Our contract crews spray rice terraces and orchards that are too wet or too steep for a tractor. We want a battery-powered crop-spraying drone that they can carry in a box truck and fly from the field edge.

1. Volume: 150 machines a year.
2. Payload: 72 L of water-based spray, about 72 kg.
3. Spray rate: at least 11 L/min at 3 bar, through the 110-02 flat-fan tips our crews stock.
4. Power: two of the packs they already own. Each is 68.4 V, 30 Ah and 12 kg, 550 x 138 x 394 mm high, with leads on top. A groove 8 mm high and 4.3 mm deep crosses both wide faces, 193 mm above the bottom.
5. Endurance: 0.18 h of hover with a full tank.
6. Mass: 75 kg with packs and an empty tank.
7. Ready to fly: inside a 4.2 m circle with rotors turning, and no taller than 1.1 m.
8. In the truck: 1.6 m square and 2.25 m high. One person gets it from one state to the other by hand, without tools.
9. Safety: with a full tank, one stopped motor or one dead pack must still allow a controlled landing.
10. Filling and rinsing: an opening at least 130 mm wide, reachable while the machine stands ready to fly. The tank must drain at its lowest point.
11. Environment: pesticide mist, dust, and a hose-down every evening.
12. Cost: aim for 9,000 dollars a machine without packs. Tooling must pay for itself at our volume.
13. Making: we are a light-metal and plastics shop with hand assembly. We do not cut carbon-fibre plate.

# The design

**What has to be lifted**

The brief allows 75 kg with packs. My tally of the pieces comes to about 86 kg, and wires and hoses add about 4 kg. I therefore size for 90 + 72 = 162 kg, or 1,590 N, and treat the mass target as a problem to report.

Four rotors in the 4.2 m circle could be 1.72 m across, with 9.3 m² of disc. That would hover more cheaply than eight, but one stopped motor drops the machine. With eight, the other seven can still balance. Neighbours turn opposite ways, so going round from the dead rotor they lift 281, 281, 117, 233, 117, 281 and 281 N: about 1,590 N in all, without tilt or spin. So I take eight.

Bought 40 inch folding blades give a disc of 1,024 mm. With the rotors 1,380 mm from the centre, neighbours stand 1,056 mm apart and leave 32 mm between tips. The turning circle is 2 x (1,380 + 512) = 3,784 mm.

Each rotor lifts 199 N in loaded hover and 340 N at 3,800 rpm, so peak thrust is 1.7 times the weight. A bought outrunner of 65 rpm/V drives the propeller directly. Its constant is 9.55 / 65 = 0.147 N m/A, so 55 A in the phases gives 8.1 N m. The motor is rated at 8 N m and peaks at 14. Loaded hover sits just above the rating until some liquid has gone.

**Folding arms that are longer than the machine is high**

An arm reaches 1,260 mm beyond its pivot, and the pivot is 746 mm above the ground. Folding down is therefore impossible. Folding sideways would wrap eight long arms round one another. I fold them up by 80 degrees, just short of where they would meet, with the blades laid back along the arms. The highest nozzle then stands at about 2,020 mm, and the bundle fits a 1.39 m circle.

Each arm is a bought carbon tube, 50 x 46 mm, bonded and riveted to a 7075 spigot. At peak thrust the lock, 114 mm from the pivot, must hold 340 x 1,170 / 114 = 3.5 kN. A plain lock pin with 0.1 mm of play would let the rotor move 1 mm. Instead, two hinged jaws close round the spigot's neck, and a threaded sleeve with a 30 degree cone wedges them tight. It takes ten turns to free. The neck, 38 mm outside and 32 mm inside, sees 340 N x 1.05 m / 2,650 mm³ = 135 MPa, against about 500 at yield; its fatigue life under the jaws' grip has still to be worked out and tested.

An arm must also stay where it is put. One disc spring of 2.7 kN on each side presses linings of 19.5 mm mean radius: 2 x 2,720 x 0.35 x 0.0195 = 37 N m. Friction at the bush flanges should bring that to about 44, against about 39 for a level arm. That is thin: wet linings could let the arm fall, and a falling arm can injure.

A second spring on each side would double the force, but each pivot pin would then have to pass on 37 N m. Half of each of its flats bears, 4.43 mm wide and 3.3 mm deep, with 37,100 / (3.3 x 4.43²) = 570 MPa. 7075 yields at about 500, and the 4 mm cross pin would have little to spare. Springs, pivot pins, pressure plates and cross pins must therefore grow together until even wet linings hold the arm.

**A hub that carries moment without carbon plate**

Each bracket sits between two plates. Thrust acts 1.12 m outboard of the lower plate's key, which makes 381 N m. Over the 79.5 mm between the plates' middles that is 4.8 kN of pull in the lower plate and push in the upper. Screws would slip in their clearance holes, so a boss and a tongue on the bracket carry it. The boss bears with 4,800 / (23.9 x 2.8) = 72 MPa.

We cannot cut carbon plate. Aluminium of equal thickness weighs nearly half as much again as glass-epoxy and conducts under a 78 V board. I choose G10, 3 mm below and 4 mm above, routed wet. A pocket 1 mm deep lightens the lower plate inboard of the brackets.

**72 litres between the legs**

A filler on top of the tank would lie under the hub. The tank therefore runs out at both ends, with fillers 428 mm from the centre. Their 184 mm caps lift off between the arms. The floor falls to a central outlet.

Blow moulding would give a quicker cycle, but its tool is hard to repay at 150 a year. Rotomoulded HDPE suits the cost aim. It cannot give good threads, so turned HDPE rings are spin-welded to the necks. The filler cap is moulded on a plain core and its thread chased on the lathe, which saves an unscrewing mould.

Two bent 30 x 1.5 mm tubes hang from the hub and carry the tank and packs. With about 111 kg hanging, a leg pulls 111 x 9.81 x 1.7 / 4 = 463 N at peak thrust, 153 mm outboard of its bolt. The drilled section has about 574 mm³, so it sees 123 MPa. Stainless sleeves take the bolts' clamp force through these tubes.

Both packs on one side would pull the machine over by 24 x 9.81 x 0.42 = 99 N m. I put one on each side, in folded and welded 5052 cradles. A bar on the gate enters the pack's groove by 4 mm and holds it down and back.

The landing hoops are 26 x 2 mm tube. Standing full, each leg carries 397 N, 210 mm outside its beam: 83 N m / 841 mm³ = 99 MPa. With the twist it is about 125 MPa, so a full-tank landing at much over twice the machine's weight will bend them. How hard an emergency landing gets must be measured, and the hoops made stronger if it comes near that.

**Liquid and current**

An 02 tip passes 0.79 L/min at 3 bar, so 11 L/min needs fourteen. Two under each rotor makes sixteen and 12.6 L/min. Two bought 8 L/min diaphragm pumps feed them. Each arm has one 8 mm hose, with no joint inside the hub.

Hover takes 40 A an arm and 324 A in all. Leads of 50 mm² run through 350 A plugs to bus bars on a central board, and two AWG8 wires run out along each arm. Split seals grip the bundles where they enter the hub, and sponge closes the canopy round each arm. The brackets and the lower plate drain.

**Putting it together**

Brackets, walls and board go on the lower plate first. The finished arms plug into their knuckles. Then come hangers, legs, the tank from below, its supports, the pumps and the cradles. The upper plate, electronics and canopy close the hub, and propellers and packs go on last. To change a tank, the pumps, the leg rails and the tank's supports unbolt. One set screw frees the satellite receiver before the canopy lifts.

**Check against the brief**

- Volume (1): the processes are chosen for 150 a year; whether their tools repay themselves is open under cost.
- Payload (2): not yet met. The tank holds about 91 L to the brim and the thrust is there, but hover with a full tank is just above the motors' rated torque, so it needs stronger motors, and their heat must be measured. The tank has no baffles, so slosh must be flown.
- Spray rate (3): 12.6 L/min by tip rating; hose losses to be tested.
- Packs (4): both fit as drawn, but the bar has only 0.5 mm above the groove's lower edge and 0.3 mm to its bottom. A welded cradle can use that up, so its tolerances have to be worked out and tried on the crews' packs.
- Endurance (5): 60 Ah / 324 A = 0.185 h, but only by draining the packs flat, so missed with any reserve for landing. Larger propellers must cut the current; the circle has 416 mm to spare, enough for 1,140 mm with the same gap between tips. At best that draws 324 x 1,024 / 1,140 = 291 A and lasts 0.206 h, less what the added mass costs, so the reserve must be flown. Propeller size, longer arms, stronger motors and the pivots' hold have to be worked out together with the mass. A tank sprays out in 5.7 minutes.
- Mass (6): missed, at about 90 kg against 75. I know no cheap cure for 15 kg, so I ask the buyer whether 90 can stand, plus what the larger propellers, longer arms and stronger motors add.
- Ready to fly (7): met, 3,784 mm across and 1,000 mm high; larger propellers may widen it to 4.2 m, no further.
- In the truck (8): met on size, 1.39 m and 2.02 m; arms 150 mm longer, for 1,140 mm propellers, make that 1.44 m and 2.17 m. The locks need no tools, and raising an arm takes about (39 + 44) / 1.17 = 71 N at the rotor, more with stronger springs, so one person must try all eight. Nothing senses an open lock, so the crew must look. An arm left open would fold in flight, and one on wet linings could fall on someone, so a safe change from one state to the other is missed. The pivots must hold more, and a switch on each lock must bar take-off until its sleeve is home. Where the switch sits, how its cable enters the hub and which input reads it have to be worked out.
- Safety (9): missed until each arm has a fuse and the plugs are larger, and the rest to be tested. With one motor stopped, four rotors lift 281 N each, inside the 340 N peak but above the motors' continuous rating. One pack would give 324 A through 350 A plugs, but once it sags below 324 x 68.4 / 350 = 63.3 V it overloads them. Larger plugs must be chosen together with the propellers, and the buyer asked what current the packs allow. At full thrust each pack gives 372 A, above the plug's rating, so that is for seconds only. The arms have no fuses, because a blown one would stop a rotor in flight. But a shorted arm could catch fire or blow both packs' fuses, so each arm needs a fuse that bears its peak of 2 x 372 / 8 = 93 A at 78 V and blows first. Its type, its size and its room on the board have to be worked out. Whether it also beats the packs' electronic protection must be tested.
- Filling and draining (10): met, with two 146 mm openings against 130, 0.66 m up between the open arms, and a valve under the floor's lowest point.
- Environment (11): not shown. Mist, dust and wash water can enter the open motors and the hub's loose grommets. A cover for the bare bus bars has to be worked out, then all three tested.
- Cost (12): not costed, and the tools' payback isn't shown; both need prices for parts, moulds and dies. The rotomoulded tank, the chased cap thread, sawn extrusions and parts shared between sides serve it.
- Making (13): met. The carbon tubes and blades are bought.

**Not yet in the model that follows**

- Lock switches, arm fuses, larger plugs, a cover for the bus bars and stronger pivots: no release without them.
- Larger propellers and what they bring with them: also needed for release.

design.py (build123d, millimetres) builds the pieces and their assembly, and ends with product, the parts list, where each made piece names the folder of its shop programs. Its other words: bodies: what moves as one, the first standing still; joins: how the copies of a body hold; joints: a tree, each at 0 in the pose drawn; stops: copies that meet at the end of a range; order: each copy with the way it comes from, and how far; show: about six seconds of the product at work; carries: the load of its use; yearly: how many are made in a year; spec: the ratings, loads, sizes and flows of such a product; drives: what moves each axis; tools: tool points with their payload; balances: it walks, flies, swims or balances; harnesses: wires and cables with their ends, holds and runs, cut to length. Part 1 of 5:

FILE: design.py
"""Eight-rotor crop sprayer, 72 L. The arms fold upward like an umbrella; the mast stands at +x and the packs hang at -y and +y."""

import functools
import math

from build123d import *


# ---- Layout. R is a distance from the hub's axis along an arm; heights on an arm count from its axis.
ARM_COUNT = 8
ARM_ANGLES = [360 / ARM_COUNT * (k + 0.5) for k in range(ARM_COUNT)]
ARM_Z = 746
FOLD_R = 210
ROTOR_R = 1380
PROP_D = 1024
SIDES = (-1, 1)

# ---- Threads and stock
PITCH = {2.5: 0.45, 3: 0.5, 4: 0.7, 5: 0.8, 6: 1, 8: 1.25, 10: 1.5}  # ISO metric coarse
CLEAR = {2.5: 2.7, 3: 3.4, 4: 4.5, 5: 5.5, 6: 6.6}  # ISO 273 clearance holes
G1_8, G1_8_PITCH = 9.73, 0.907  # ISO 228 pipe threads
G3_8, G3_8_PITCH = 16.66, 1.337
PANEL_THREAD, PANEL_HOLE = 14, 14.2  # M14 x 1
LEAD_IN = 0.5
GLUE_GAP, PRESS = 0.2, 0.04  # on the diameter
THIN, THIN_R = 2, 2  # sheet and its inside bend radius
THICK, THICK_R = 3, 4
TUBE_BEND_R = 60
STUD_L, CLINCH_HOLE = 14, {4: 5.4, 5: 6.4}  # self-clinching studs and nuts
CRUSH_D, CRUSH_WALL, CRUSH_HOLE = 8, 0.8, 8.3  # sleeves that take a bolt's clamp force through a tube
FLANGE = {5: (11.8, 1), 6: (13.6, 1.2)}  # ISO 7380-2 and DIN 6926: diameter, thickness

# ---- Fold bracket, from the pivot
FOLD_STOP = 80  # just short of where the eight pods would meet
BRACKET_BACK, BRACKET_FRONT = -23, 108
BRACKET_W = 64
BRACKET_LOW, BRACKET_HIGH = -40, 36
CHANNEL_W, CHANNEL_FLOOR, CHANNEL_CORNER = 46, -37, 8.5
SILL_X = 87  # the arm's neck lies on the sill
BRACKET_SCREWS = [(x, side * 27.5) for x in (-14, 86) for side in SIDES]  # M4, which only clamp
BRACKET_TAP = 12
# A tongue in the upper plate and a boss in the lower one pass on the arm's moment.
TONGUE_W, KEY_X, KEY_D, KEY_H, KEY_PLAY, DRAIN_D = 28, 48, 24, 2.8, 0.1, 10
RELIEF_AT, RELIEF_L, RELIEF_H, RELIEF_DEPTH = (52, -2), 58, 68, 7  # lightening pockets
GEAR_BOLT_X, GEAR_TAP = 93, 15
ARM_GLAND_Z, ARM_GLAND_THREAD, ARM_GLAND_STUB, ARM_GLAND_H, BUNDLE_D = -15, 25, 6, 22, 16  # M25 x 1.5
PIVOT_D, PIVOT_PLAY, PIVOT_STUB_D, PIVOT_FLATS, PIVOT_THREAD, PIVOT_L = 12, 0.06, 10, 8, 10, 40
CROSS_PIN_D, CROSS_PIN_L, CROSS_PIN_Y = 4, 20, 17.5
FRICTION_D, FRICTION_BORE, FRICTION_T, PRESSURE_T = 44, 34, 2, 4
DISC_D, DISC_BORE, DISC_T, DISC_SET = 28, 10.2, 1.5, 1.7  # 2.2 high when free
BUSH_D, BUSH_L, BUSH_FLANGE_D, BUSH_FLANGE, BUSH_LEAD_IN = 14, 10, 18, 1, 0.8
POST_X, POST_Y, POST_D, POST_H, POST_ROOT_Y = 114, 38, 12, 42, 29
POSTS = [(POST_X, side * POST_Y) for side in SIDES]

# ---- Lock jaws and sleeve
JAW_T, JAW_H, JAW_HEEL, JAW_GAP, JAW_PLAY = 12, 65.8, 10, 0.6, 0.04
JAW_PIN_D, JAW_PIN_L, JAW_PIN_SEAT, JAW_PIN_HOLE = 6, 16, 4, 6.05  # ISO 7379 shoulder screw, let into the post
GUARD_PINS, GUARD_PIN_SEAT = [(7 - POST_Y, side * 23) for side in SIDES], 8  # a pin in the upper hole bars the sleeve while the jaw is open
COLLAR_D, COLLAR_L = 55.8, 11  # half collars that the sleeve closes over
CONE_D, CONE_ANGLE, CONE_GAP = 61, 30, 1  # the sleeve seats on the collars' cone, short of the jaws' faces
JAW_RELIEF_D = 40.5  # lets the jaw swing off the neck
LOCK_THREAD, LOCK_PITCH, LOCK_TRAVEL = 56, 4, 40
SLEEVE_R = FOLD_R + POST_X + JAW_T / 2 + CONE_GAP
SLEEVE_D, SLEEVE_L, SLEEVE_MOUTH = 65, 72, 14
LIP_L, LIP_BORE, SLEEVE_RELIEF = 8, 50.6, 8
RING_CORD, GROOVE_D, GROOVE_W = 2.5, 54.4, 3.6  # square ring squeezed 12 per cent: about 1 N m of drag
LUG_COUNT, LUG_D, LUG_W, LUG_T = 6, 71, 7, 4
LUG_HOLE_D, LUG_HOLE_R, LUG_HOLE_DEPTH = 2.5, 32.5, 2

# ---- Knuckle, spigot and tube
KNUCKLE_D, KNUCKLE_L, KNUCKLE_W, KNUCKLE_TAIL = 46, 75, 43.9, 12
FORK_W, FORK_L, FORK_CORNER, KNUCKLE_BORE = 26, 28, 6.5, 25  # wires and hose pass between the cheeks
CHANNEL_BACK = FORK_L * math.cos(math.radians(FOLD_STOP)) - KNUCKLE_D / 2 * math.sin(math.radians(FOLD_STOP))  # the folded knuckle's crown meets it
SOCKET_X = 35
ARM_SCREW_X, ARM_SCREW_SEAT, ARM_SCREW_FLAT, ARM_SCREW_HOLE = 55, 22.5, 14, 5.2
NECK_D, NECK_BORE, NECK_PLAY = 38, 32, 0.05
NECK_BOSS_L = 27  # thick wall for the arm screw's thread
SPIGOT_R = FOLD_R + SOCKET_X
THREAD_R, TUBE_R, TUBE_END_R = 362, 392, 1428
PLUG_L, PLUG_ROOT_BORE, PLUG_BORE, PLUG_FILLET, THREAD_WEB = 80, 39, 43, 2, 6
RIVET_R, RIVET_D, RIVET_HOLE = TUBE_R + 62, 4, 4.1  # under the tube: it clocks the pod and backs up the bond
TUBE_D, TUBE_BORE = 50, 46
WIRE_SLOT_L, WIRE_SLOT_W = 52, 24
HOSE_SLOT_L = 44

# ---- Pod clamps
CLAMP_W, CLAMP_GAP, CLAMP_WALL = 72, 0.2, 2  # the screws close the gap: it limits the squeeze, and the rest of their pull is metal on metal
CLAMP_STOCK = 0.5  # on the extrusions' seat and joint faces, which are milled in one set-up
CLAMP_WEB_Y, CLAMP_WEB = 27.2, 1.6  # with the outer wall, a column round each screw
SADDLE_TOP, EAR_Z, CAP_LOW, CAP_PAD_W = 29, -7, -36, 26
SADDLE_EDGE, EAR_EDGE = 1.5, 0.6
CLAMP_SCREW_Y = 31
MOTOR_CLAMP_L, ESC_CLAMP_L, ESC_CLAMP_R = 92, 72, 1180
MOTOR_SCREWS = [(a * CLAMP_SCREW_Y, b * CLAMP_SCREW_Y) for a in SIDES for b in SIDES]
ESC_SCREWS = [(a * 26, b * CLAMP_SCREW_Y) for a in SIDES for b in SIDES]

# ---- Speed controller and lead guard, from the middle of the saddle's top
ESC_BACK, ESC_FRONT, ESC_W, ESC_H = -100, 72, 52, 45
FIN_COUNT, FIN_PITCH, FIN_DEPTH = 12, 12, 9
GUARD_X, GUARD_L, GUARD_H, GUARD_T = 58, 67, 40, 1.5
GUARD_SCREW = (65, 18)
PHASE_Z, BULLET_Z = 8.5, 24  # the motor's leads rise to bullet sockets in the controller

# ---- Motor, from its mounting face
MOTOR_D, MOTOR_H, MOTOR_FOOT_D, MOTOR_BASE_D, MOTOR_BASE_H, BELL_Z = 143, 75, 96, 124, 13, 15
STATOR_D, STATOR_Z, STATOR_H, SLOT_COUNT, MAGNET_COUNT = 130, 30, 15, 36, 42
TOOTH_L, YOKE_T, MOTOR_SKIN = 13, 4, 2
AIR_GAP, MAGNET_T, TOWER_D = 0.7, 2.5, 38
SHAFT_D, BEARING_D, BEARING_W, BEARING_ZS = 15, 32, 9, (10, 49)  # 6002
VENT_COUNT, VENT_Z = 12, 66

# ---- Propeller, from the top of the bell
BLADE_PIVOT = 45
HUB_DISC_D, HUB_T, HUB_POST_D, HUB_POST_H = 46, 8, 26, 19.5
HUB_SCREWS = [(a * 11.5, b * 11.5) for a in SIDES for b in SIDES]
BLADE_BOLT_D, BLADE_BOLT_L, BLADE_BOLT_SEAT, TIE_HOLE = 8, 25, 4, 8.05  # ISO 7379 shoulder screw, let into the post
BLADE_BUSH_D, BLADE_BUSH_BORE = 14, 8.05  # bonded in, it spreads the blade's pull, 5 kN at 3,800 rpm
WASHER_D, WASHER_T = 16, 1.6
ROOT_D, ROOT_T, EYE_D, EYE_T = 40, 10, 22, 12
TIE_T, TIE_W = 4, 14
TIE_Z = HUB_POST_H + 2 * WASHER_T + EYE_T
WAVE_H = HUB_POST_H - BLADE_BOLT_SEAT + BLADE_BOLT_L - TIE_Z - TIE_T  # the wave spring as fitted; it takes up 0.8 either way
BLADE_Z = HUB_POST_H + WASHER_T + EYE_T / 2
BLADE_L = PROP_D / 2 - BLADE_PIVOT
BLADE_LAND, BLADE_STATIONS = 0.8, 24
# From the pivot: place, leading edge, trailing edge, thickness, pitch angle, camber in per cent. A rotor lifts 195 N at 2,860 rpm and 340 N at 3,800.
# In carbon-epoxy (E 45, G 12 GPa) a blade is free of flutter to 5,500 rpm; solid filled nylon would flutter at hover.
BLADE_ROWS = [(0, 17, -17, 9.6, 0, 0), (22, 18, -22, 9.6, 1, 0), (60, 21, -38, 7, 9, 2), (110, 26, -62, 6, 18, 4), (160, 25, -58, 5.4, 15, 4), (240, 22, -48, 4.4, 11, 4), (330, 19, -37, 3.4, 8.5, 4),
              (425, 15, -25, 2.5, 7, 4), (BLADE_L, 8, -19, 2.2, 6, 4)]
AEROFOIL = [(0, 0), (0.05, 0.6), (0.14, 0.92), (0.28, 1), (0.55, 0.66), (0.8, 0.24), (1, 0)]  # share of the chord, share of the thickness
BLADE_SWING = (-140, 151)  # back and forward, to where it meets its neighbour

# ---- Lamp, from the tube's end
LAMP_D, LAMP_PLUG_L, LAMP_FLANGE, LAMP_RIM, LAMP_BORE = 62, 17, 10, 14, 32
HOLDER_SCREW_R = TUBE_END_R - 11  # through motor cap and tube into the lamp holder
LENS_H, LENS_WALL, LENS_EDGE, LENS_DRAFT = 32, 2, 12, 1.5
LENS_RIBS, LENS_RIB_W, LENS_RIB_H, LENS_EAR, LENS_EAR_PITCH = 12, 3, 19, 10, 12
LAMP_BOARD_D, LAMP_BOARD_T, LAMP_TAP, LAMP_SCREWS = 52, 1.6, 8, [(0, -22), (0, 22)]

# ---- Spray rod
ROD_THREAD, ROD_PITCH, ROD_THREAD_L = 18, 1.5, 11
ROD_FLANGE_D, ROD_NECK_D, ROD_SOCKET_H, ROD_SEAT = 56, 24, 24, 4
ROD_D, ROD_WALL, BAR_D, BAR_WALL = 15, 1, 12, 1
TEE_Z, TEE_L, TEE_UP, TEE_DOWN, TEE_WALL, TEE_BORE = -218, 90, 26, 14, 2.5, 10
TEE_ROD_SEAT, TEE_BAR_SEAT, CORE_DRAFT = 10, 27, 0.5
NOZZLE_X, NOZZLE_SEAT = 140, 8
PIPE_D, PIPE_BORE, PIPE_FLANGE, PIPE_PLUG, VALVE_BORE, DIAPHRAGM_DROP = 5.2, 3.6, 1.5, 4.5, 7, 4
PIPE_L = TEE_ROD_SEAT + TEE_DOWN + DIAPHRAGM_DROP
ROD_L = CAP_LOW - ROD_SEAT - TEE_Z - TEE_ROD_SEAT - PIPE_FLANGE
BAR_L = NOZZLE_X - NOZZLE_SEAT - TEE_BAR_SEAT
HOSE_D, HOSE_BORE, SUCTION_D, SUCTION_BORE, ELBOW_H, ELBOW_REACH = 8, 5, 12, 9, 15, 23.5

# ---- Hub
HUB_FLAT, DECK_FLAT = 300, 292  # centre to a side of the octagon
FLOOR_T, DECK_T = 3, 4  # thrust stretches the floor and squeezes the deck, whose middle stands on four posts
FLOOR_Z, DECK_Z = ARM_Z + BRACKET_LOW, ARM_Z + BRACKET_HIGH + DECK_T  # top faces
UNDER_Z = FLOOR_Z - FLOOR_T
DECK_SLOT_W, DECK_SLOT_R = 45, FOLD_R + BRACKET_BACK - KEY_PLAY / 2
HAND_HOLE_RS, HAND_HOLE_SIDE, HAND_HOLE_CORNER, HAND_HOLE_ANGLES = (182, 282), 43, 12, (90, 180, 270)  # their sides run along the arms, clear of the seals
FLOOR_POCKET_FLAT, FLOOR_POCKET_CORNER, FLOOR_POCKET_DEPTH = 183, 20, 1  # lightens the floor inboard of the brackets
GROMMET_LAND_D, STANDOFF_LAND_D, AMMETER_LAND = 26, 16, (40, 20, 3)  # left standing in the pocket
DECK_WINDOWS, DECK_WINDOW = [(-68, 0), (68, 0)], (44, 90)
COAX_HOLES, COAX_HOLE_D = [(-132, -132), (-132, 132)], 24
BULKHEAD_R, BULKHEAD_H = 100, 18
HOSE_PLATE_D, HOSE_PLATE_BORE, HOSE_PLATE_T, HOSE_POST_H = 226, 170, 1.5, 40  # under the hub, so that no hose joint lies inside it
GROMMET_HOLE, GROMMET_BORE, GROMMET_D = 18, 12, 21.5  # loose round the hoses: the hub drains here
GLAND_X, GLAND_Y, GLAND_THREAD, GLAND_HOLE, GLAND_H, PUMP_CABLE_D = 230, 20, 12, 12.2, 20, 6  # M12 x 1.5
WALL_W, WALL_FOOT, WALL_FOOT_W, WALL_H, PANEL_H = 170, 27, 150, 50, 75
WALL_FOOT_SCREWS = [(-20, -50), (-20, 50)]
SKIRT_SCREWS, AERIAL_HOLE = [(-70, 18), (70, 18)], (0, 31)
POWER_HOLES, POWER_THREAD = [(-32, 32), (32, 32)], 20
WALL_ANGLES, PANEL_ANGLES, AERIAL_ANGLES = (0, 45, 135, 180, 225, 315), (270, 90), (225, 135)
SMA_D, SMA_PITCH = 6.35, 0.706  # SMA, 1/4-36
SMA_NUT_H = 2
AERIAL_OUT, AERIAL_H = 40, 146
HUB_PILLAR_D, PILLAR_TAP = 16, 16
MAST_X, MAST_D, MAST_WALL, MAST_TOP, MAST_FOOT_H, MAST_SEAT = 243, 12, 1.5, 988, 22, 4
MAST_SLOT_DROP, MAST_SLOT_L, MAST_SLOT_W = 30, 22, 6
MAST_FOOT_D, MAST_FOOT_TOP, MAST_FOOT_BORE, MAST_STUD_L, MAST_RELIEF_D, MAST_RELIEF_W = 30, 17, 9, 10, 12.5, 2
MAST_COLLAR_H, MAST_SCREW_Z, MAST_KEY_HOLE, MAST_DOWEL_X, MAST_DOWEL_D = 13, 9, 3.1, 11.5, 3  # two set screws in holes and a dowel keep the compass's heading
RECEIVER_D, RECEIVER_H, RECEIVER_BOSS_D, RECEIVER_BOSS_H = 84, 11, 20, 12

# ---- Supply at loaded hover
PACK_VOLTS, PACK_AMPS, ARM_AMPS, PHASE_AMPS, PUMP_AMPS, AVIONICS_AMPS = 68.4, 162, 40, 55, 2.2, 0.4
CHARGED_VOLTS = 78.3  # 18 cells at 4.35 V

# ---- Distribution board and the units on the deck
BOARD_FLAT, BOARD_T, STANDOFF_H = 95, 2, 30
BOARD_Z = FLOOR_Z + STANDOFF_H
DECK_POST_H = DECK_Z - DECK_T - BOARD_Z - BOARD_T
HOSE_PLATE_Z = UNDER_Z - HOSE_POST_H - HOSE_PLATE_T
BOARD_SCREWS = [(a * 65, b * 65) for a in SIDES for b in SIDES]
BUS_BAR, TERMINAL_X, TERMINAL_Y, TERMINAL_HOLE, LUG_PALM_T = (18, 64, 3), 13, 20, 10.5, 2.5
BUS_VIA, BUS_VIA_PITCH, BUS_VIAS, BUS_CLEAR = 0.5, 1.5, (11, 18), 3  # filled vias under each bar feed the planes, and tracks keep clear of it
TERMINAL_D, TERMINAL_L, TERMINAL_WASHER_T, BARRIER = 8, 20, 2, (100, 22, 3)
BUS_Z = BOARD_Z + BOARD_T + BUS_BAR[2]
TERMINALS = [(a * TERMINAL_X, b * TERMINAL_Y) for b in SIDES for a in SIDES]
ARM_TERMINAL_R, ARM_TERMINAL, ARM_POLES, ARM_POLE_D, ARM_LUG_T = 80, (14, 30, 8), [(0, -9), (0, 9)], 7, 1.2
SIGNAL_SOCKET, PUMP_SOCKET_X, PUMP_SOCKET_PEG = (82, 21), 88, 5.8
AMMETER, AMMETER_BORE, AMMETER_Z, AMMETER_SCREWS = (34, 14, 52), 22, 35, [(-11, 0), (11, 0)]
AMMETERS = [(18, side * 135) for side in SIDES]
CONTROLLER, CONTROLLER_PAD_T, CONTROLLER_SEAT = (73, 48, 23), 3, 0.5
POWER_MODULE, POWER_MODULE_AT = (54, 34, 15), (0, -105)
BUS_HUB, BUS_HUB_AT = (62, 46, 16), (0, 110)
RADIO, RADIO_AT = (64, 56, 22), (-145, 0)

# ---- Canopy: the inside of its facets, each as a point and a normal
CANOPY_WALL, CANOPY_DRAFT, CANOPY_EDGE = 2, 3, 5
SKIRT_FLAT, SKIRT_Z, LIP_Z = HUB_FLAT - CANOPY_WALL, FLOOR_Z + 1, 778
PEAK_X, PEAK_Y, PEAK_Z = 140, 118, 880
LONG_SLOPE, SHORT_SLOPE = 10, 26
SHOULDER_Y, SHOULDER_Z, SHOULDER_SLOPE = 210, 803, 5
FLANK, CHEEK = (-0.09, 0.72), (0.36, 0.66)  # fall of the side facets along x and y
SCOOP_W, SCOOP_Z, SCOOP_H, ARM_SLOT_W = 74, DECK_Z + 2, 110, 71
SEAL_INSIDE, SEAL_W, SEAL_T = 66, 8, 3  # round each arm's slot, squeezed to 2
SPINE_W, SPINE_DEPTH, SPINE_FROM, SPINE_TO = 16, 3, -275, 110
EYE_AT, EYE_SIZE, EYE_DEPTH = (188, 143), (52, 22), 3
MAST_HOLE = 14
VENT_X, VENT_Y, PLUG_HOLE = -235, 255, 6
SERVICE_HOLE, SERVICE_ANGLE = (0, 18), 180
NOTCH_D, NOTCH_R = 32, HUB_FLAT + 7  # the notches' round ends in plan
SKIRT_CUTS = [(PANEL_ANGLES, 170, LIP_Z), (AERIAL_ANGLES, 1, SKIRT_Z + 44)]  # sides, straight length, top

# ---- Landing gear
HOOP_D, HOOP_WALL, HOOP_X, HOOP_Y, KNEE_Z = 26, 2, 465, 400, 310
FOOT_X, RAISE_X, RAISE = 298, 232, 49
BEAM_SIZE, BEAM_L, BEAM_PLAY, SPACER_T = 32, 380, 0.7, 3
HOOP_END_Y = 100  # inside the beam
GEAR_X = (FOLD_R + GEAR_BOLT_X) * math.cos(math.radians(ARM_ANGLES[0]))
GEAR_Y = (FOLD_R + GEAR_BOLT_X) * math.sin(math.radians(ARM_ANGLES[0]))
GEAR_Z = UNDER_Z - SPACER_T - BEAM_SIZE / 2
RAIL_D, RAIL_WALL, RAIL_Z = 20, 1.5, 400
SADDLE_WASHER_T, INSERT_L = 2, 16  # the rails unbolt to let the tank out
RAIL_L = 2 * (HOOP_Y - SADDLE_WASHER_T) - HOOP_D
LEG_LEAN = math.degrees(math.atan2(HOOP_X - GEAR_X, GEAR_Z - KNEE_Z))
RAIL_X = HOOP_X - (RAIL_Z - KNEE_Z) * math.tan(math.radians(LEG_LEAN))
HALF_HOOP = [(GEAR_X, -HOOP_END_Y, GEAR_Z), (GEAR_X, -HOOP_Y, GEAR_Z), (HOOP_X, -HOOP_Y, KNEE_Z), (HOOP_X, -HOOP_Y, HOOP_D / 2), (FOOT_X, -HOOP_Y, HOOP_D / 2), (RAISE_X, -HOOP_Y, HOOP_D / 2 + RAISE)]
HOOP_PATH = HALF_HOOP + [(-x, y, z) for x, y, z in reversed(HALF_HOOP)]

# ---- Hangers, cradles and packs
CRADLE_X = -18
HANGER_D, HANGER_WALL, HANGER_DX, HANGER_Y, HANGER_Z, HANGER_END_Z = 30, 1.5, 182, 323, 683, 178
HANGER_XS = [CRADLE_X + side * HANGER_DX for side in SIDES]
HANGER_PATH = [(0, -HANGER_Y, HANGER_END_Z), (0, -HANGER_Y, HANGER_Z), (0, HANGER_Y, HANGER_Z), (0, HANGER_Y, HANGER_END_Z)]
PILLAR_Y = 170
PILLARS = [(x, side * PILLAR_Y) for x in HANGER_XS for side in SIDES]
SEAT_W, SEAT_L, SEAT_H = 26, 24, 10  # one over the tube and one under it
SEAT_LOW = 2 * HANGER_Z - UNDER_Z
CRADLE_W, CRADLE_D, CRADLE_H, CRADLE_Z = 572, 160, 207, 178
CRADLE_Y = HANGER_Y + HANGER_D / 2
BAY_X, BAY_W, BAY_H, BAY_Z, BRACE_W, MIDDLE_W, WINDOW_CORNER = 177, 180, 168, 106, 18, 92, 2
CRADLE_BOLT_ZS = (13, 198.5)
TRAY_D, TRAY_RIM, INNER_MIDDLE_W = 150, 20, 138
BACK_H, BACK_FLANGE = 214, 12.5  # the flange stiffens the back
GATE_PLAY, GATE_FLANGE, GATE_PIN_Y, GATE_PIVOT_Z, GATE_LATCH_Z, GATE_SWING = 1.5, 27, 142, 12, 194, 106
GATE_W = CRADLE_W + 2 * (GATE_PLAY + THIN)
HINGE_D, HINGE_L, HINGE_HOLE, HINGE_SEAT_HOLE = 6, 5, 6.3, 5.1  # ISO 7379 shoulder screw
LATCH_D, LATCH_HOLE, LATCH_SEAT, LATCH_H, LATCH_REACH, LATCH_TRAVEL = 6, 6.4, 8.3, 11, 8, 6.5
PACK_W, PACK_D, PACK_H, PACK_SEAMS, PACK_STANDOFF = 550, 138, 394, (55, 331), 12
GATE_BAR, GATE_BAR_Z, GATE_BAR_PLAY, PACK_GROOVE = (540, 10, 5), 198, 0.5, (PACK_W, 4.3, 8)  # the bar stiffens the gate from stile to stile; it lies in a groove of the pack and holds it down
PACK_END_SEAM = 230
HANDLE_SPAN, HANDLE_L, HANDLE_W, HANDLE_RISE, HANDLE_T = 220, 336, 30, 34, 5
PACK_LEAD_X, PACK_LEAD_PITCH = 244, 26
LINER, LINER_Z = (100, 30, 10), 186
BUFFER, BUFFERS = (40, 14, PACK_STANDOFF), [(side * 140, z) for side in SIDES for z in CRADLE_BOLT_ZS]

# ---- Tank
TANK_WALL, TANK_EDGE, TANK_BLEND, NECK_WASTE = 3, 14, 5, 25
TANK_X, TANK_Y, TANK_TOP, TANK_LOW = 305, 135, 622, 175
FLOOR_END_Z, FLOOR_SIDE_Z, FLOOR_FALL = 215, 250, (0.15, 0.8)
BRIM_Y, BRIM_Z, LEDGE_Y, LEDGE_FALL = 298, 560, 250, 0.3
NOSE_X, NOSE_Y, NOSE_TIP_Y, NOSE_FALL = 528, 100, 45, 0.5
CHIN, CHIN_Y, CHIN_FALL = (435, 0, 540), 76, 1.15
WING, WING_TAPER, WING_Z = (425, 100), 0.9, 575
RIB_X, RIB_Y, RIB_Z, RIB_LOW, RIB_FALL = 362, 45, 250, 222, 0.6
FILLER_X, FILLER_TOP = 428, 662
FILLER_D, FILLER_PITCH, FILLER_BORE, FILLER_RING_H, FILLER_RELIEF = 160, 6, 146, 27, 9  # M160 x 6
OUTLET_Z, OUTLET_D, OUTLET_PITCH, OUTLET_BORE, OUTLET_RING_H, OUTLET_RELIEF = 150, 60, 3, 48, 17, 5  # M60 x 3
FILLER_SEAM_Z, OUTLET_SEAM_Z = FILLER_TOP - FILLER_RING_H, OUTLET_Z + OUTLET_RING_H
RING_PILOT_L, RING_PILOT_PLAY, NECK_LAND = 4, 0.4, 2.3  # the necks are bored to this wall
GASKET_T, GASKET_SET, GASKET_GRIP = 4, 2.8, 0.2  # sponge: free, squeezed by about 150 N, and oversize in the cap
CAP_D, CAP_H, CAP_WALL, CAP_RIBS, CAP_RIB_W, CAP_BOSS_D, CAP_BOSS_H, CAP_BAR = 184, 31, 3.5, 12, 3, 82, 4, (76, 10, 0.6)
BREATHER_Y, BREATHER_STEM, VENT_D, VENT_R = 22, 3, 3, 5.5
CAP_HOLES = [((0, BREATHER_Y), BREATHER_STEM)] + [((side * VENT_R, BREATHER_Y), VENT_D) for side in SIDES]
CAP_BARREL_D, CAP_FLANGE, SEAL_HOLE_D, SEAL_HOLE_R = 165, 2.5, 3, 87.5
CAP_EYES, CAP_EYE_W, CAP_EYE_H = [(50, 36), (-48, 14)], 9, 2  # two oval rims beside the boss: place, length
CAP_LAND, CAP_THREAD_L = 0.6, 24  # raised seat for the gasket, and the thread's end below it
OUTLET_CAP_D, OUTLET_CAP_H, OUTLET_LIP, OUTLET_RIB_D, OUTLET_RIBS, OUTLET_RIB_H = 70, 28, 5, 80, 8, 14
OUTLET_GASKET_D, OUTLET_GASKET_T, OUTLET_GASKET_SET = 54, 3, 2.5  # 50 Shore A, squeezed by about 250 N
OUTLET_PLATE_D, OUTLET_PLATE_T, OUTLET_FLANGE_ZS, SENSOR_X = 56, 16, (7, 11), -17.5
OUTLET_PLATE_Z = OUTLET_Z - OUTLET_GASKET_SET - OUTLET_FLANGE_ZS[1]
COCK_DROP, COCK_REACH, COCK_PLUG_D, COCK_BORE, STRAINER_L, STUB_L = 24, 24, 18, 10, 56, 9
METER_H, BRANCH_DROP, BRANCH_REACH = 40, 17, 28

# ---- Tank mounts and pumps
PAD, PAD_SQUEEZE = (90, 20, 3), 0.6
STOP_D, STOP_H, STOP_X, STOP_TAP = 22, 28, TANK_X + 13, 15
BEARER_W, BEARER_H, BEARER_T, BEARER_L = 50, 30, 2.5, 660
BEARER_PORTS, BEARER_PORT_D = [(k * 35, 27) for k in range(-3, 4)], 25  # lightening holes
BEARER_Y, BEARER_Z = HANGER_Y - HANGER_D / 2, BRIM_Z - PAD[2]
BEARER_BOLT_DROP, BEARER_PAD_Y = 18, 271
# Two bars from side to side carry the tank's belly on pads
BELLY_SIZE, BELLY_WALL, BELLY_BEND_R, BELLY_YS, BELLY_PAD_Y = 25, 1.5, 75, (54, 170), 102
BELLY_SLOPE = math.degrees(math.atan(FLOOR_FALL[1]))
BELLY_ZS = [FLOOR_SIDE_Z + (y - TANK_Y) * FLOOR_FALL[1] - (PAD[2] + BELLY_SIZE / 2) * math.hypot(1, FLOOR_FALL[1]) for y in BELLY_YS]
HALF_BELLY = [*zip(BELLY_YS, BELLY_ZS), (CRADLE_Y - 2, BELLY_ZS[1])]
BELLY_PATH = [(0, side * y, z) for side in SIDES for y, z in HALF_BELLY[::side]]
KEEPER_Y, KEEPER_BACK_Y, KEEPER_W, KEEPER_FOOT, KEEPER_EAR, KEEPER_BOLT_Y = 288, 205, 270, 28, 40, 225
KEEPER_SLOT_X, KEEPER_SLOT = -34, (44, 112)
CARRIER_X = TANK_X + PAD[2]
CARRIER_BOLT, CARRIER_TAB, CARRIER_W = (288, 282), 34, 32
CARRIER_GAP = 15  # under the full tank's rib
CARRIER_PAD = (110, 370)
PUMPS = {-1: (0, 294), 1: (-125, 328)}  # end of the tank: y, z
PUMP_L, PUMP_HEAD, PUMP_MOTOR_D = 138, (58, 70, 66), 52
PUMP_SCREWS = [(y, z) for y in (10, 58) for z in (-22, 22)]
PUMP_SINK_D = 9.2  # ISO 10642 M4
PUMP_PORT_Y, PUMP_INLET_X, PUMP_INLET_L = 34, 14, 18
MANIFOLD_H, MANIFOLD_PITCH = 36, 15


# ======== Shared features
UP = (Align.CENTER, Align.CENTER, Align.MIN)
DOWN = (Align.CENTER, Align.CENTER, Align.MAX)
ALONG_X, ALONG_Y = (0, 90, 0), (-90, 0, 0)  # turn +z to +x and to +y


def tan(angle):
    return math.tan(math.radians(angle))


def polar(r, angle, z=0):
    return Vector(r * math.cos(math.radians(angle)), r * math.sin(math.radians(angle)), z)


def underside(z):
    """A plane that looks down; it mirrors y."""
    return Plane((0, 0, z), x_dir=(1, 0, 0), z_dir=(0, 0, -1))


def turned(outline, mode=Mode.ADD):
    """Revolves (diameter, height) corners about z."""
    with BuildSketch(Plane.XZ, mode=Mode.PRIVATE) as half:
        Polygon(*[(d / 2, z) for d, z in outline], align=None)
    revolve(half.sketch, Axis.Z, mode=mode)


def drilled(plane, places, d, depth):
    with Locations(*[plane.location * Pos(*place) for place in places]):
        Cylinder(d / 2, depth, align=DOWN, mode=Mode.SUBTRACT)


def tapped(plane, places, d, depth):
    """Blind threads, drilled three pitches deeper."""
    drilled(plane, places, d, depth)
    drilled(plane, places, d - PITCH[d], depth + 3 * PITCH[d])


def hexagon(across, z, height, mode=Mode.ADD):
    with BuildSketch(Plane.XY.offset(z), mode=Mode.PRIVATE) as outline:
        RegularPolygon(across / 2, 6, major_radius=False)
    extrude(outline.sketch, height, mode=mode)


def folded(corners, thickness, radius, width):
    """Sheet along a middle line of (x, z) corners, centred in y."""
    with BuildSketch(Plane.XZ, mode=Mode.PRIVATE) as section:
        with BuildLine():
            FilletPolyline(*corners, radius=radius + thickness / 2)
        trace(line_width=thickness)
    extrude(section.sketch, width / 2, both=True)


def faceted(facets, inset=0):
    """The body behind all facets, each a point and an outward normal."""
    with BuildPart(mode=Mode.PRIVATE) as block:
        Box(2400, 2400, 2400)
        for point, normal in facets:
            split(bisect_by=Plane(point, z_dir=normal).offset(-inset), keep=Keep.BOTTOM)
    return block.part


def all_round(*facets):
    """Each facet with its mirror images in x and y."""
    return [((p[0] * a, p[1] * b, p[2]), (n[0] * a, n[1] * b, n[2])) for p, n in facets for a in (SIDES if n[0] else (1,)) for b in (SIDES if n[1] else (1,))]


def straight_tube(d, wall, length):
    with BuildPart(mode=Mode.PRIVATE) as tube:
        Cylinder(d / 2, length, align=UP)
        Hole(d / 2 - wall)
    return tube.part


def bent_tube(corners, d, wall):
    with BuildPart(mode=Mode.PRIVATE) as tube:
        with BuildLine() as path:
            FilletPolyline(*corners, radius=TUBE_BEND_R)
        with BuildSketch(Plane(corners[0], z_dir=Vector(corners[1]) - Vector(corners[0]))):
            Circle(d / 2)
            Circle(d / 2 - wall, mode=Mode.SUBTRACT)
        sweep(path=path.wire())
    return tube.part


CENTRE = [(0, 0)]


# ======== Fold and lock
def make_fold_bracket():
    """Channel between the hub plates. Its back wall stops the folded arm, its sill the open one; it drains through its boss."""
    with BuildPart() as bracket:
        with Locations((BRACKET_BACK, 0, BRACKET_LOW)):
            Box(BRACKET_FRONT - BRACKET_BACK, BRACKET_W, BRACKET_HIGH - BRACKET_LOW, align=(Align.MIN, Align.CENTER, Align.MIN))
        with BuildSketch(mode=Mode.PRIVATE) as posts:  # the jaws hinge on these
            with Locations((BRACKET_FRONT, BRACKET_W / 2)):
                Rectangle(2 * POST_D, BRACKET_W / 2, align=Align.MAX)
            SlotCenterPoint((BRACKET_FRONT, BRACKET_W / 2), (POST_X, POST_Y), POST_D)
            fillet(posts.vertices().sort_by_distance((BRACKET_FRONT - POST_D, BRACKET_W / 2))[0], CHANNEL_CORNER)
            with Locations((BRACKET_FRONT, POST_ROOT_Y)):
                Rectangle(POST_D, POST_Y, align=(Align.MIN, Align.MAX), mode=Mode.SUBTRACT)
            mirror(about=Plane.XZ)
        extrude(posts.sketch, POST_H / 2, both=True)
        for floor, end in ((CHANNEL_FLOOR, SILL_X), (-NECK_D / 2, 2 * BRACKET_FRONT)):
            with BuildSketch(Plane.XY.offset(floor)):
                with Locations((CHANNEL_BACK, 0)):
                    RectangleRounded(end - CHANNEL_BACK, CHANNEL_W, CHANNEL_CORNER, align=(Align.MIN, Align.CENTER))
            extrude(amount=BRACKET_HIGH - floor, mode=Mode.SUBTRACT)
        for side in SIDES:
            with BuildSketch(Plane.XZ.offset(side * BRACKET_W / 2)):
                with Locations(RELIEF_AT):
                    RectangleRounded(RELIEF_L, RELIEF_H, CHANNEL_CORNER)
            extrude(amount=-side * RELIEF_DEPTH, mode=Mode.SUBTRACT)
        Cylinder(BUSH_D / 2, BRACKET_W, rotation=ALONG_Y, mode=Mode.SUBTRACT)
        drilled(Plane((BRACKET_BACK, 0, ARM_GLAND_Z), z_dir=(-1, 0, 0)), CENTRE, ARM_GLAND_THREAD, -BRACKET_BACK)
        with Locations((BRACKET_BACK, 0, BRACKET_HIGH)):
            Box(CHANNEL_BACK - BRACKET_BACK, TONGUE_W, DECK_T, align=(Align.MIN, Align.CENTER, Align.MIN))
        with Locations((KEY_X, 0, BRACKET_LOW)):
            Cylinder((KEY_D - KEY_PLAY) / 2, KEY_H, align=DOWN)
            Hole(DRAIN_D / 2)
        tapped(Plane.XY.offset(BRACKET_HIGH), BRACKET_SCREWS, 4, BRACKET_TAP)
        tapped(underside(BRACKET_LOW), BRACKET_SCREWS, 4, BRACKET_TAP)
        tapped(underside(BRACKET_LOW), [(GEAR_BOLT_X, 0)], 6, GEAR_TAP)
        for plane in (Plane.XY.offset(POST_H / 2), underside(-POST_H / 2)):
            tapped(plane, POSTS, 5, JAW_PIN_SEAT + BRACKET_TAP)
            drilled(plane, POSTS, JAW_PIN_D, JAW_PIN_SEAT)
    return bracket.part


def cone_length(d):
    return (CONE_D - d) / 2 / tan(CONE_ANGLE)


def make_lock_jaw():
    """About its hinge. Turned over, it serves the other side; the heel stops it wide open. The sleeve's cone wedges it onto the neck."""
    with BuildPart() as collar:
        turned([(0, 0), (CONE_D, 0), (CONE_D, CONE_GAP), (COLLAR_D, CONE_GAP + cone_length(COLLAR_D)), (COLLAR_D, COLLAR_L), (0, COLLAR_L)])
    with BuildPart() as jaw:
        with BuildSketch(Plane.YZ) as outline:
            with Locations((JAW_HEEL, 0)):
                RectangleRounded(POST_Y + JAW_HEEL - JAW_GAP, JAW_H, 3, align=(Align.MAX, Align.CENTER))
            with Locations((-JAW_HEEL - 3, 0)):
                RectangleRounded(4 * JAW_HEEL, POST_H + 2 * JAW_PLAY, 3.5, align=(Align.MIN, Align.CENTER), mode=Mode.SUBTRACT)
        extrude(amount=JAW_T / 2, both=True)
        with BuildPart():
            extrude(Plane.YZ.offset(JAW_T / 2) * outline.sketch_local, COLLAR_L)
            with Locations((JAW_T / 2, -POST_Y, 0)):
                add(collar.part, rotation=ALONG_X, mode=Mode.INTERSECT)
        drilled(Plane.YZ.offset(GUARD_PIN_SEAT - JAW_T / 2), GUARD_PINS, CROSS_PIN_D, GUARD_PIN_SEAT)
        drilled(Plane.YZ.offset(JAW_T / 2 + COLLAR_L), [(-POST_Y, 0)], NECK_D - NECK_PLAY, JAW_T + COLLAR_L)
        drilled(Plane.YZ, [(-POST_Y, 0)], JAW_RELIEF_D, JAW_T / 2)
        Hole(JAW_PIN_HOLE / 2)
    return jaw.part


def cheek_outline():
    with BuildSketch(mode=Mode.PRIVATE) as cheek:
        half = [(-KNUCKLE_TAIL, KNUCKLE_TAIL - 3), (FORK_L, KNUCKLE_D / 2 + 1), (KNUCKLE_L, KNUCKLE_D / 2 + 1)]
        Polygon(*[(x, -z) for x, z in half], *reversed(half), align=None)
        fillet(cheek.vertices().group_by(Axis.X)[0], 10)
    return cheek.sketch


def make_fold_knuckle():
    with BuildPart() as knuckle:
        with Locations((-KNUCKLE_TAIL, 0, 0)):
            Cylinder(KNUCKLE_D / 2, KNUCKLE_TAIL + KNUCKLE_L, rotation=ALONG_X, align=UP)
        extrude(Plane.XZ * cheek_outline(), KNUCKLE_W / 2, both=True, mode=Mode.INTERSECT)
        with BuildSketch():
            RectangleRounded(2 * FORK_L, FORK_W, FORK_CORNER)
        extrude(amount=KNUCKLE_D, both=True, mode=Mode.SUBTRACT)
        with Locations(Plane.YZ.offset(KNUCKLE_L)):
            CounterSinkHole(NECK_D / 2, NECK_D / 2 + LEAD_IN, KNUCKLE_L - SOCKET_X, 90)
        drilled(Plane.YZ.offset(SOCKET_X), CENTRE, KNUCKLE_BORE, SOCKET_X)
        Cylinder(PIVOT_STUB_D / 2, KNUCKLE_D, rotation=ALONG_Y, mode=Mode.SUBTRACT)
        with GridLocations(0, 2 * CROSS_PIN_Y, 1, 2):
            Hole(CROSS_PIN_D / 2)
        with Locations((ARM_SCREW_X, 0, ARM_SCREW_SEAT)):
            Box(ARM_SCREW_FLAT, KNUCKLE_D, 2, align=UP, mode=Mode.SUBTRACT)
        drilled(Plane.XY.offset(ARM_SCREW_SEAT), [(ARM_SCREW_X, 0)], ARM_SCREW_HOLE, 8)
    return knuckle.part


PIVOT_CROSS, PIVOT_STUB_L = CROSS_PIN_Y - FORK_W / 2, (KNUCKLE_W - FORK_W) / 2
PIVOT_FLATS_Z = (BRACKET_W - FORK_W) / 2 + LEAD_IN
PIVOT_THREAD_Z = (BRACKET_W - FORK_W) / 2 + FRICTION_T + PRESSURE_T - 0.7


def make_pivot_pin():
    """Its shoulder stops on the knuckle's cheek, where a cross pin fixes it; its flats turn the pressure plate, and its nut sets the friction."""
    stub, journal = PIVOT_STUB_D - PIVOT_PLAY / 2, PIVOT_D - PIVOT_PLAY
    with BuildPart() as pin:
        turned([(0, 0), (stub - 2 * LEAD_IN, 0), (stub, LEAD_IN), (stub, PIVOT_STUB_L), (journal, PIVOT_STUB_L), (journal, PIVOT_THREAD_Z),
                (PIVOT_THREAD, PIVOT_THREAD_Z), (PIVOT_THREAD, PIVOT_L - 1), (PIVOT_THREAD - 1.8, PIVOT_L), (0, PIVOT_L)])
        drilled(Plane.XZ.offset(PIVOT_D), [(0, PIVOT_CROSS)], CROSS_PIN_D, 2 * PIVOT_D)
        with Locations((0, 0, PIVOT_FLATS_Z)):
            with GridLocations(0, PIVOT_FLATS + PIVOT_D, 1, 2):
                Box(PIVOT_D, PIVOT_D, PIVOT_L, align=UP, mode=Mode.SUBTRACT)
    return pin.part


def make_friction_washer():
    """A hard lining, bonded to the pressure plate; it rubs on the bracket, so that an arm stays where it is put."""
    return make_washer(FRICTION_BORE, FRICTION_D, FRICTION_T)


def make_pressure_plate():
    with BuildPart() as plate:
        with BuildSketch():
            Circle(FRICTION_D / 2)
            with BuildSketch(mode=Mode.SUBTRACT):
                Circle(PIVOT_D / 2 + 0.1)
                Rectangle(FRICTION_D, PIVOT_FLATS + 0.15, mode=Mode.INTERSECT)
        extrude(amount=PRESSURE_T)
    return plate.part


def make_disc_spring():
    """DIN 2093, as fitted."""
    with BuildPart() as spring:
        turned([(DISC_D, 0), (DISC_D, DISC_T), (DISC_BORE, DISC_SET), (DISC_BORE, DISC_SET - DISC_T)])
    return spring.part


NECK_L, SHOULDER_L = THREAD_R - SPIGOT_R, TUBE_R - SPIGOT_R
SPIGOT_L = SHOULDER_L + PLUG_L


def make_arm_spigot():
    """Neck for knuckle and jaws, thread for the sleeve, plug for the carbon tube."""
    neck, plug, step = NECK_D - NECK_PLAY, TUBE_BORE - GLUE_GAP, NECK_L + THREAD_WEB
    with BuildPart() as spigot:
        turned([(KNUCKLE_BORE, 0), (neck - 2, 0), (neck, 1), (neck, NECK_L - 2), (neck + 4, NECK_L), (LOCK_THREAD - 5, NECK_L), (LOCK_THREAD, NECK_L + 2.5), (LOCK_THREAD, SHOULDER_L - 2.5), (LOCK_THREAD - 5, SHOULDER_L),
                (plug, SHOULDER_L), (plug, SPIGOT_L - 1), (plug - 2, SPIGOT_L), (PLUG_BORE, SPIGOT_L), (PLUG_ROOT_BORE, SHOULDER_L), (PLUG_ROOT_BORE, step + 4), (NECK_BORE, step),
                (NECK_BORE, NECK_BOSS_L), (KNUCKLE_BORE, NECK_BOSS_L)])
        fillet(spigot.edges().filter_by(GeomType.CIRCLE).filter_by_position(Axis.Z, SHOULDER_L - 1, SHOULDER_L + 1).sort_by(SortBy.RADIUS)[1], PLUG_FILLET)
        drilled(Plane.YZ.offset(TUBE_D), [(0, RIVET_R - SPIGOT_R)], RIVET_HOLE, TUBE_D)
        drilled(Plane.YZ, [(0, ARM_SCREW_X - SOCKET_X)], 5, NECK_D)
    return spigot.part


LUG_HOLES = [tuple(polar(LUG_HOLE_R, k * 360 / LUG_COUNT))[:2] for k in range(LUG_COUNT)]


def make_lock_sleeve():
    """Knurled; its coned mouth closes over the jaws' collars, and a rubber ring drags on the tube so that it can't shake loose."""
    with BuildPart() as sleeve:
        Cylinder(SLEEVE_D / 2, SLEEVE_L, align=UP)
        with BuildSketch(Plane.XY.offset(SLEEVE_L)) as lugs:
            with PolarLocations(SLEEVE_D / 2, LUG_COUNT):
                Rectangle(2 * LUG_W, LUG_W)
            Circle(LUG_D / 2, mode=Mode.INTERSECT)
            Circle(SLEEVE_D / 2 + LEAD_IN)
            fillet([v for v in lugs.vertices() if math.hypot(v.X, v.Y) < SLEEVE_D / 2 + 1], 2.2)
        extrude(amount=-LUG_T)
        Hole(LIP_BORE / 2)
        drilled(underside(0), CENTRE, LOCK_THREAD, SLEEVE_L - LIP_L)
        with Locations((0, 0, SLEEVE_L - LIP_L / 2)):
            Cylinder(GROOVE_D / 2, GROOVE_W, mode=Mode.SUBTRACT)
        chamfer(sleeve.edges().group_by(Axis.Z)[0].sort_by(SortBy.RADIUS)[-1], LEAD_IN)
        Cone(CONE_D / 2, LOCK_THREAD / 2, cone_length(LOCK_THREAD), align=UP, mode=Mode.SUBTRACT)
        drilled(Plane.XY.offset(SLEEVE_L), LUG_HOLES, LUG_HOLE_D, LUG_HOLE_DEPTH)
    return sleeve.part


def make_arm_tube():
    """A glass ply inside and sealed ends keep the carbon off the aluminium."""
    with BuildPart() as tube:
        add(straight_tube(TUBE_D, (TUBE_D - TUBE_BORE) / 2, TUBE_END_R - TUBE_R), rotation=ALONG_X)
        chamfer(tube.edges().group_by(Axis.X)[0].sort_by(SortBy.RADIUS)[0], 0.6 * PLUG_FILLET)
        drilled(Plane.XY, [(RIVET_R - TUBE_R, 0)], RIVET_HOLE, TUBE_D)
        with BuildSketch():
            with Locations((ESC_CLAMP_R - TUBE_R, 0)):
                SlotOverall(WIRE_SLOT_L, WIRE_SLOT_W)
        extrude(amount=TUBE_D, mode=Mode.SUBTRACT)
        with BuildSketch():  # the rod socket's stub keys the pod in this slot
            with Locations((ROTOR_R - TUBE_R + ROD_THREAD / 2 + 1 - HOSE_SLOT_L / 2, 0)):
                SlotOverall(HOSE_SLOT_L, ROD_THREAD + GLUE_GAP)
        extrude(amount=-TUBE_D, mode=Mode.SUBTRACT)
        drilled(Plane.XY, [(HOLDER_SCREW_R - TUBE_R, 0)], CLEAR[3], TUBE_D)
    return tube.part


# ======== Pod
def saddle_section(stock=0):
    with BuildSketch(mode=Mode.PRIVATE) as voids:
        with Locations((CLAMP_W / 2 - CLAMP_WALL, SADDLE_TOP - CLAMP_WALL)):
            Rectangle(CLAMP_W / 2 - CLAMP_WALL - 13, SADDLE_TOP - 2 * CLAMP_WALL - CLAMP_GAP / 2, align=Align.MAX)
        Circle(TUBE_D / 2 + CLAMP_WALL, mode=Mode.SUBTRACT)
        with Locations((CLAMP_WEB_Y, 0)):
            Rectangle(CLAMP_WEB, CLAMP_W, mode=Mode.SUBTRACT)
        fillet(voids.vertices(), 1)
        mirror(about=Plane.YZ)
    with BuildSketch(mode=Mode.PRIVATE) as section:
        with Locations((0, SADDLE_TOP)):
            RectangleRounded(CLAMP_W, SADDLE_TOP - CLAMP_GAP / 2, SADDLE_EDGE, align=(Align.CENTER, Align.MAX))
            if stock:
                Rectangle(CLAMP_W - 2 * SADDLE_EDGE, SADDLE_TOP - CLAMP_GAP / 2 + stock, align=(Align.CENTER, Align.MAX))
        Circle(TUBE_D / 2 - stock, mode=Mode.SUBTRACT)
        add(voids.sketch, mode=Mode.SUBTRACT)
    return section.sketch

def cap_section(pad, stock=0):
    with BuildSketch(mode=Mode.PRIVATE) as section:
        Circle(TUBE_D / 2 + CLAMP_WALL + LEAD_IN)
        if pad:  # for the spray rod's thread
            with Locations((0, CAP_LOW)):
                Trapezoid(CAP_PAD_W + 10, 15, 72, align=(Align.CENTER, Align.MAX), rotation=180)
        with Locations((0, -CLAMP_GAP / 2)):
            Rectangle(CLAMP_W, CLAMP_W, align=(Align.CENTER, Align.MIN), mode=Mode.SUBTRACT)
            RectangleRounded(CLAMP_W, -EAR_Z - CLAMP_GAP / 2, EAR_EDGE, align=(Align.CENTER, Align.MAX))
            if stock:
                Rectangle(CLAMP_W - 2 * EAR_EDGE, 2 * stock)
        Circle(TUBE_D / 2 - stock, mode=Mode.SUBTRACT)
    return section.sketch


def clamp_half(section, length, screws):
    extrude(Plane.YZ * section, length / 2, both=True)
    drilled(Plane.XY.offset(SADDLE_TOP), screws, CLEAR[5], SADDLE_TOP - CAP_LOW)


def make_motor_saddle():
    with BuildPart() as saddle:
        clamp_half(saddle_section(), MOTOR_CLAMP_L, MOTOR_SCREWS)
    return saddle.part


def make_motor_cap():
    with BuildPart() as cap:
        clamp_half(cap_section(pad=True), MOTOR_CLAMP_L, MOTOR_SCREWS)
        Hole(ROD_THREAD / 2)
        drilled(Plane.XY, [(HOLDER_SCREW_R - ROTOR_R, 0)], CLEAR[3], -CAP_LOW)
    return cap.part


def make_controller_saddle():
    with BuildPart() as saddle:
        clamp_half(saddle_section(), ESC_CLAMP_L, ESC_SCREWS)
        with BuildSketch():
            SlotOverall(WIRE_SLOT_L, WIRE_SLOT_W)
        extrude(amount=SADDLE_TOP, mode=Mode.SUBTRACT)
    return saddle.part


def make_controller_cap():
    with BuildPart() as cap:
        clamp_half(cap_section(pad=False), ESC_CLAMP_L, ESC_SCREWS)
    return cap.part


def make_speed_controller():
    with BuildPart() as case:
        with Locations((ESC_BACK, 0, 0)):
            Box(ESC_FRONT - ESC_BACK, ESC_W, ESC_H, align=(Align.MIN, Align.CENTER, Align.MIN))
        with Locations((GUARD_X - 1, 0, GUARD_H - GUARD_T)):
            Box(ESC_FRONT, ESC_W, ESC_H, align=(Align.MIN, Align.CENTER, Align.MIN), mode=Mode.SUBTRACT)
        chamfer(case.edges().filter_by(Axis.X).filter_by_position(Axis.Z, 1, ESC_H), 5)
        with Locations((ESC_BACK + FIN_PITCH * (FIN_COUNT + 0.5) / 2, 0, ESC_H)):
            with GridLocations(FIN_PITCH, 0, FIN_COUNT, 1):
                Box(FIN_PITCH * 0.6, ESC_W, FIN_DEPTH, align=DOWN, mode=Mode.SUBTRACT)
        with BuildSketch():
            RectangleRounded(ESC_CLAMP_L, CLAMP_W, 4)
        extrude(amount=10)
        drilled(underside(0), ESC_SCREWS, 5, 10)
        for side in SIDES:
            drilled(Plane((GUARD_SCREW[0], side * ESC_W / 2, GUARD_SCREW[1]), z_dir=(0, side, 0)), CENTRE, 3, 8)
        with Locations((-60, 0, 22), (35, 0, 22)):  # heads of the case screws
            Cylinder(3.5, ESC_W + 4, rotation=ALONG_Y)
    return case.part


GUARD_LINE = [(side * (ESC_W + GUARD_T) / 2, z) for side in SIDES for z in (GUARD_H - GUARD_T / 2, 0)[::side]]


def make_lead_guard():
    """Covers the phase leads; y runs along the arm."""
    with BuildPart() as guard:
        folded(GUARD_LINE, GUARD_T, THIN_R, GUARD_L)
        drilled(Plane.YZ.offset(ESC_W), [(GUARD_SCREW[0] - GUARD_X - GUARD_L / 2, GUARD_SCREW[1])], CLEAR[3], 2 * ESC_W)
        with BuildSketch(Plane.XY.offset(GUARD_H)):
            with GridLocations(0, FIN_PITCH, 1, 3):
                SlotOverall(28, 4)
        extrude(amount=-THIN, mode=Mode.SUBTRACT)
    return guard.part


def make_motor_base():
    low, high = BEARING_ZS
    foot, rim = MOTOR_FOOT_D - 2 * MOTOR_SKIN, MOTOR_BASE_D - 3
    with BuildPart() as base:
        turned([(BEARING_D, 0), (MOTOR_FOOT_D, 0), (MOTOR_FOOT_D, 2.5), (MOTOR_BASE_D, 4), (MOTOR_BASE_D, MOTOR_BASE_H), (rim, MOTOR_BASE_H), (rim, 5), (foot, 4), (TOWER_D + 2, 4), (TOWER_D + 2, STATOR_Z), (TOWER_D, STATOR_Z),
                (TOWER_D, high + BEARING_W), (BEARING_D, high + BEARING_W), (BEARING_D, high), (BEARING_D - 2, high), (BEARING_D - 2, low + BEARING_W), (BEARING_D, low + BEARING_W)])
        with Locations(*MOTOR_SCREWS):
            Cylinder(4, MOTOR_BASE_H, align=UP)
        drilled(underside(0), MOTOR_SCREWS, 5, 11)
        with PolarLocations(38, 4):  # cooling air comes in here
            Hole(15)
    return base.part


def make_motor_stator():
    """A thin ring of laminations on a spoked carrier."""
    yoke = STATOR_D / 2 - TOOTH_L
    with BuildPart() as stator:
        with BuildSketch(Plane.XY.offset(STATOR_Z)):
            Circle(yoke)
            Circle(yoke - YOKE_T, mode=Mode.SUBTRACT)
            with PolarLocations(STATOR_D / 2, SLOT_COUNT):
                Rectangle(TOOTH_L + 1, 4, align=(Align.MAX, Align.CENTER))
            with PolarLocations(yoke - 1, 6):
                Rectangle(yoke - TOWER_D / 2, 4, align=(Align.MAX, Align.CENTER))
            Circle(TOWER_D / 2 + 3)
            Circle(TOWER_D / 2, mode=Mode.SUBTRACT)
        extrude(amount=STATOR_H)
        with Locations((0, 0, STATOR_Z + STATOR_H / 2)):
            with PolarLocations(yoke + TOOTH_L / 2, SLOT_COUNT):  # a coil on each tooth
                Box(TOOTH_L - 2, 7.5, STATOR_H + 5)
    return stator.part


def make_motor_bell():
    """With its hollow shaft, magnets on a steel ring, and retaining collar."""
    inside, wall, shoulder = STATOR_D + 2 * (AIR_GAP + MAGNET_T), MOTOR_D - 2.4, BEARING_ZS[1] + BEARING_W
    with BuildPart() as bell:
        turned([(10, 5), (19, 5), (19, BEARING_ZS[0]), (SHAFT_D, BEARING_ZS[0]), (SHAFT_D, shoulder), (19, shoulder), (19, shoulder + 4), (42, shoulder + 4), (42, MOTOR_H - 3), (wall, MOTOR_H - MOTOR_SKIN),
                (wall, STATOR_Z + STATOR_H), (inside, STATOR_Z + STATOR_H), (inside, STATOR_Z), (wall, STATOR_Z), (wall, BELL_Z), (MOTOR_D - 1, BELL_Z),
                (MOTOR_D, BELL_Z + 3), (MOTOR_D, MOTOR_H - 1.5), (MOTOR_D - 3, MOTOR_H), (SHAFT_D - 0.05, MOTOR_H), (SHAFT_D - 0.05, MOTOR_H + 4), (0, MOTOR_H + 4), (0, MOTOR_H), (10, MOTOR_H)])
        with Locations((0, 0, STATOR_Z)):
            with PolarLocations(STATOR_D / 2 + AIR_GAP, MAGNET_COUNT):
                Box(MAGNET_T + 1, 7.5, STATOR_H, align=(Align.MIN, Align.CENTER, Align.MIN))
        with Locations((0, 0, VENT_Z)):
            with PolarLocations(MOTOR_D / 2, VENT_COUNT, 15):
                Box(14, 22, 5, mode=Mode.SUBTRACT)
        drilled(Plane.XY.offset(MOTOR_H), HUB_SCREWS, 5, 12)
    return bell.part


def make_bearing_outer():
    # with its balls, cage and seals
    return straight_tube(BEARING_D, 5.75, BEARING_W)


def make_bearing_inner():
    return straight_tube(SHAFT_D + 5.4, 2.7, BEARING_W)


# ======== Propeller
BLADE_PIVOTS = [(side * BLADE_PIVOT, 0) for side in SIDES]


def make_propeller_hub():
    with BuildPart() as hub:
        with BuildSketch() as outline:
            SlotCenterToCenter(2 * BLADE_PIVOT, HUB_POST_D + 2)
            Circle(HUB_DISC_D / 2)
            fillet(outline.vertices().filter_by_position(Axis.X, -HUB_DISC_D / 2, HUB_DISC_D / 2), 10)
        extrude(amount=HUB_T)
        with Locations(*BLADE_PIVOTS):
            Cylinder(HUB_POST_D / 2, HUB_POST_H, align=UP)
        Hole(SHAFT_D / 2)
        drilled(Plane.XY.offset(HUB_T), HUB_SCREWS, CLEAR[5], HUB_T)
        drilled(Plane.XY.offset(HUB_POST_H), BLADE_PIVOTS, 6, HUB_POST_H)
        drilled(Plane.XY.offset(HUB_POST_H), BLADE_PIVOTS, BLADE_BOLT_D, BLADE_BOLT_SEAT)
    return hub.part


def make_tie_bar():
    with BuildPart() as bar:
        with BuildSketch() as outline:
            Rectangle(2 * BLADE_PIVOT, TIE_W)
            with Locations(*BLADE_PIVOTS):
                Circle(HUB_POST_D / 2)
            fillet(outline.vertices().filter_by_position(Axis.X, -BLADE_PIVOT, BLADE_PIVOT), 10)
        extrude(amount=TIE_T)
        with Locations(*BLADE_PIVOTS):
            Hole(TIE_HOLE / 2)
    return bar.part


def blade_rows():
    """The blade's sizes at even steps."""
    rows = []
    for k in range(BLADE_STATIONS + 1):
        x = BLADE_L * k / BLADE_STATIONS
        a, b = next(pair for pair in zip(BLADE_ROWS, BLADE_ROWS[1:]) if x <= pair[1][0])
        rows.append([u + (v - u) * (x - a[0]) / (b[0] - a[0]) for u, v in zip(a, b)])
    return rows


def mean_line(row, along):
    """The middle of a section, at a share of its chord."""
    _, lead, trail, _, angle, camber = row
    y = lead + (trail - lead) * along
    return y, y * tan(angle) + camber / 100 * (lead - trail) * (4 * along * (1 - along) - 0.75)


@functools.cache
def make_blade_ccw():
    with BuildPart() as blade:
        for row in blade_rows():
            chord = [(*mean_line(row, along), (BLADE_LAND + (row[3] - BLADE_LAND) * full) / 2) for along, full in AEROFOIL]
            face, back = ([(y, z + side * half) for y, z, half in chord] for side in SIDES)
            with BuildSketch(Plane.YZ.offset(row[0])):
                with BuildLine():
                    for skin in (face, back):
                        add(Edge.make_spline([Vector(p) for p in skin], parameters=[along for along, _ in AEROFOIL]))
                    Line(face[0], back[0])
                    Line(face[-1], back[-1])
                make_face()
        loft()
        Cylinder(ROOT_D / 2, ROOT_T)
        Cylinder(EYE_D / 2, EYE_T)
        Hole(BLADE_BUSH_D / 2)
    return blade.part


def make_blade_cw():
    other_hand = make_blade_ccw()
    with BuildPart() as blade:
        mirror(other_hand, about=Plane.XZ)
    return blade.part
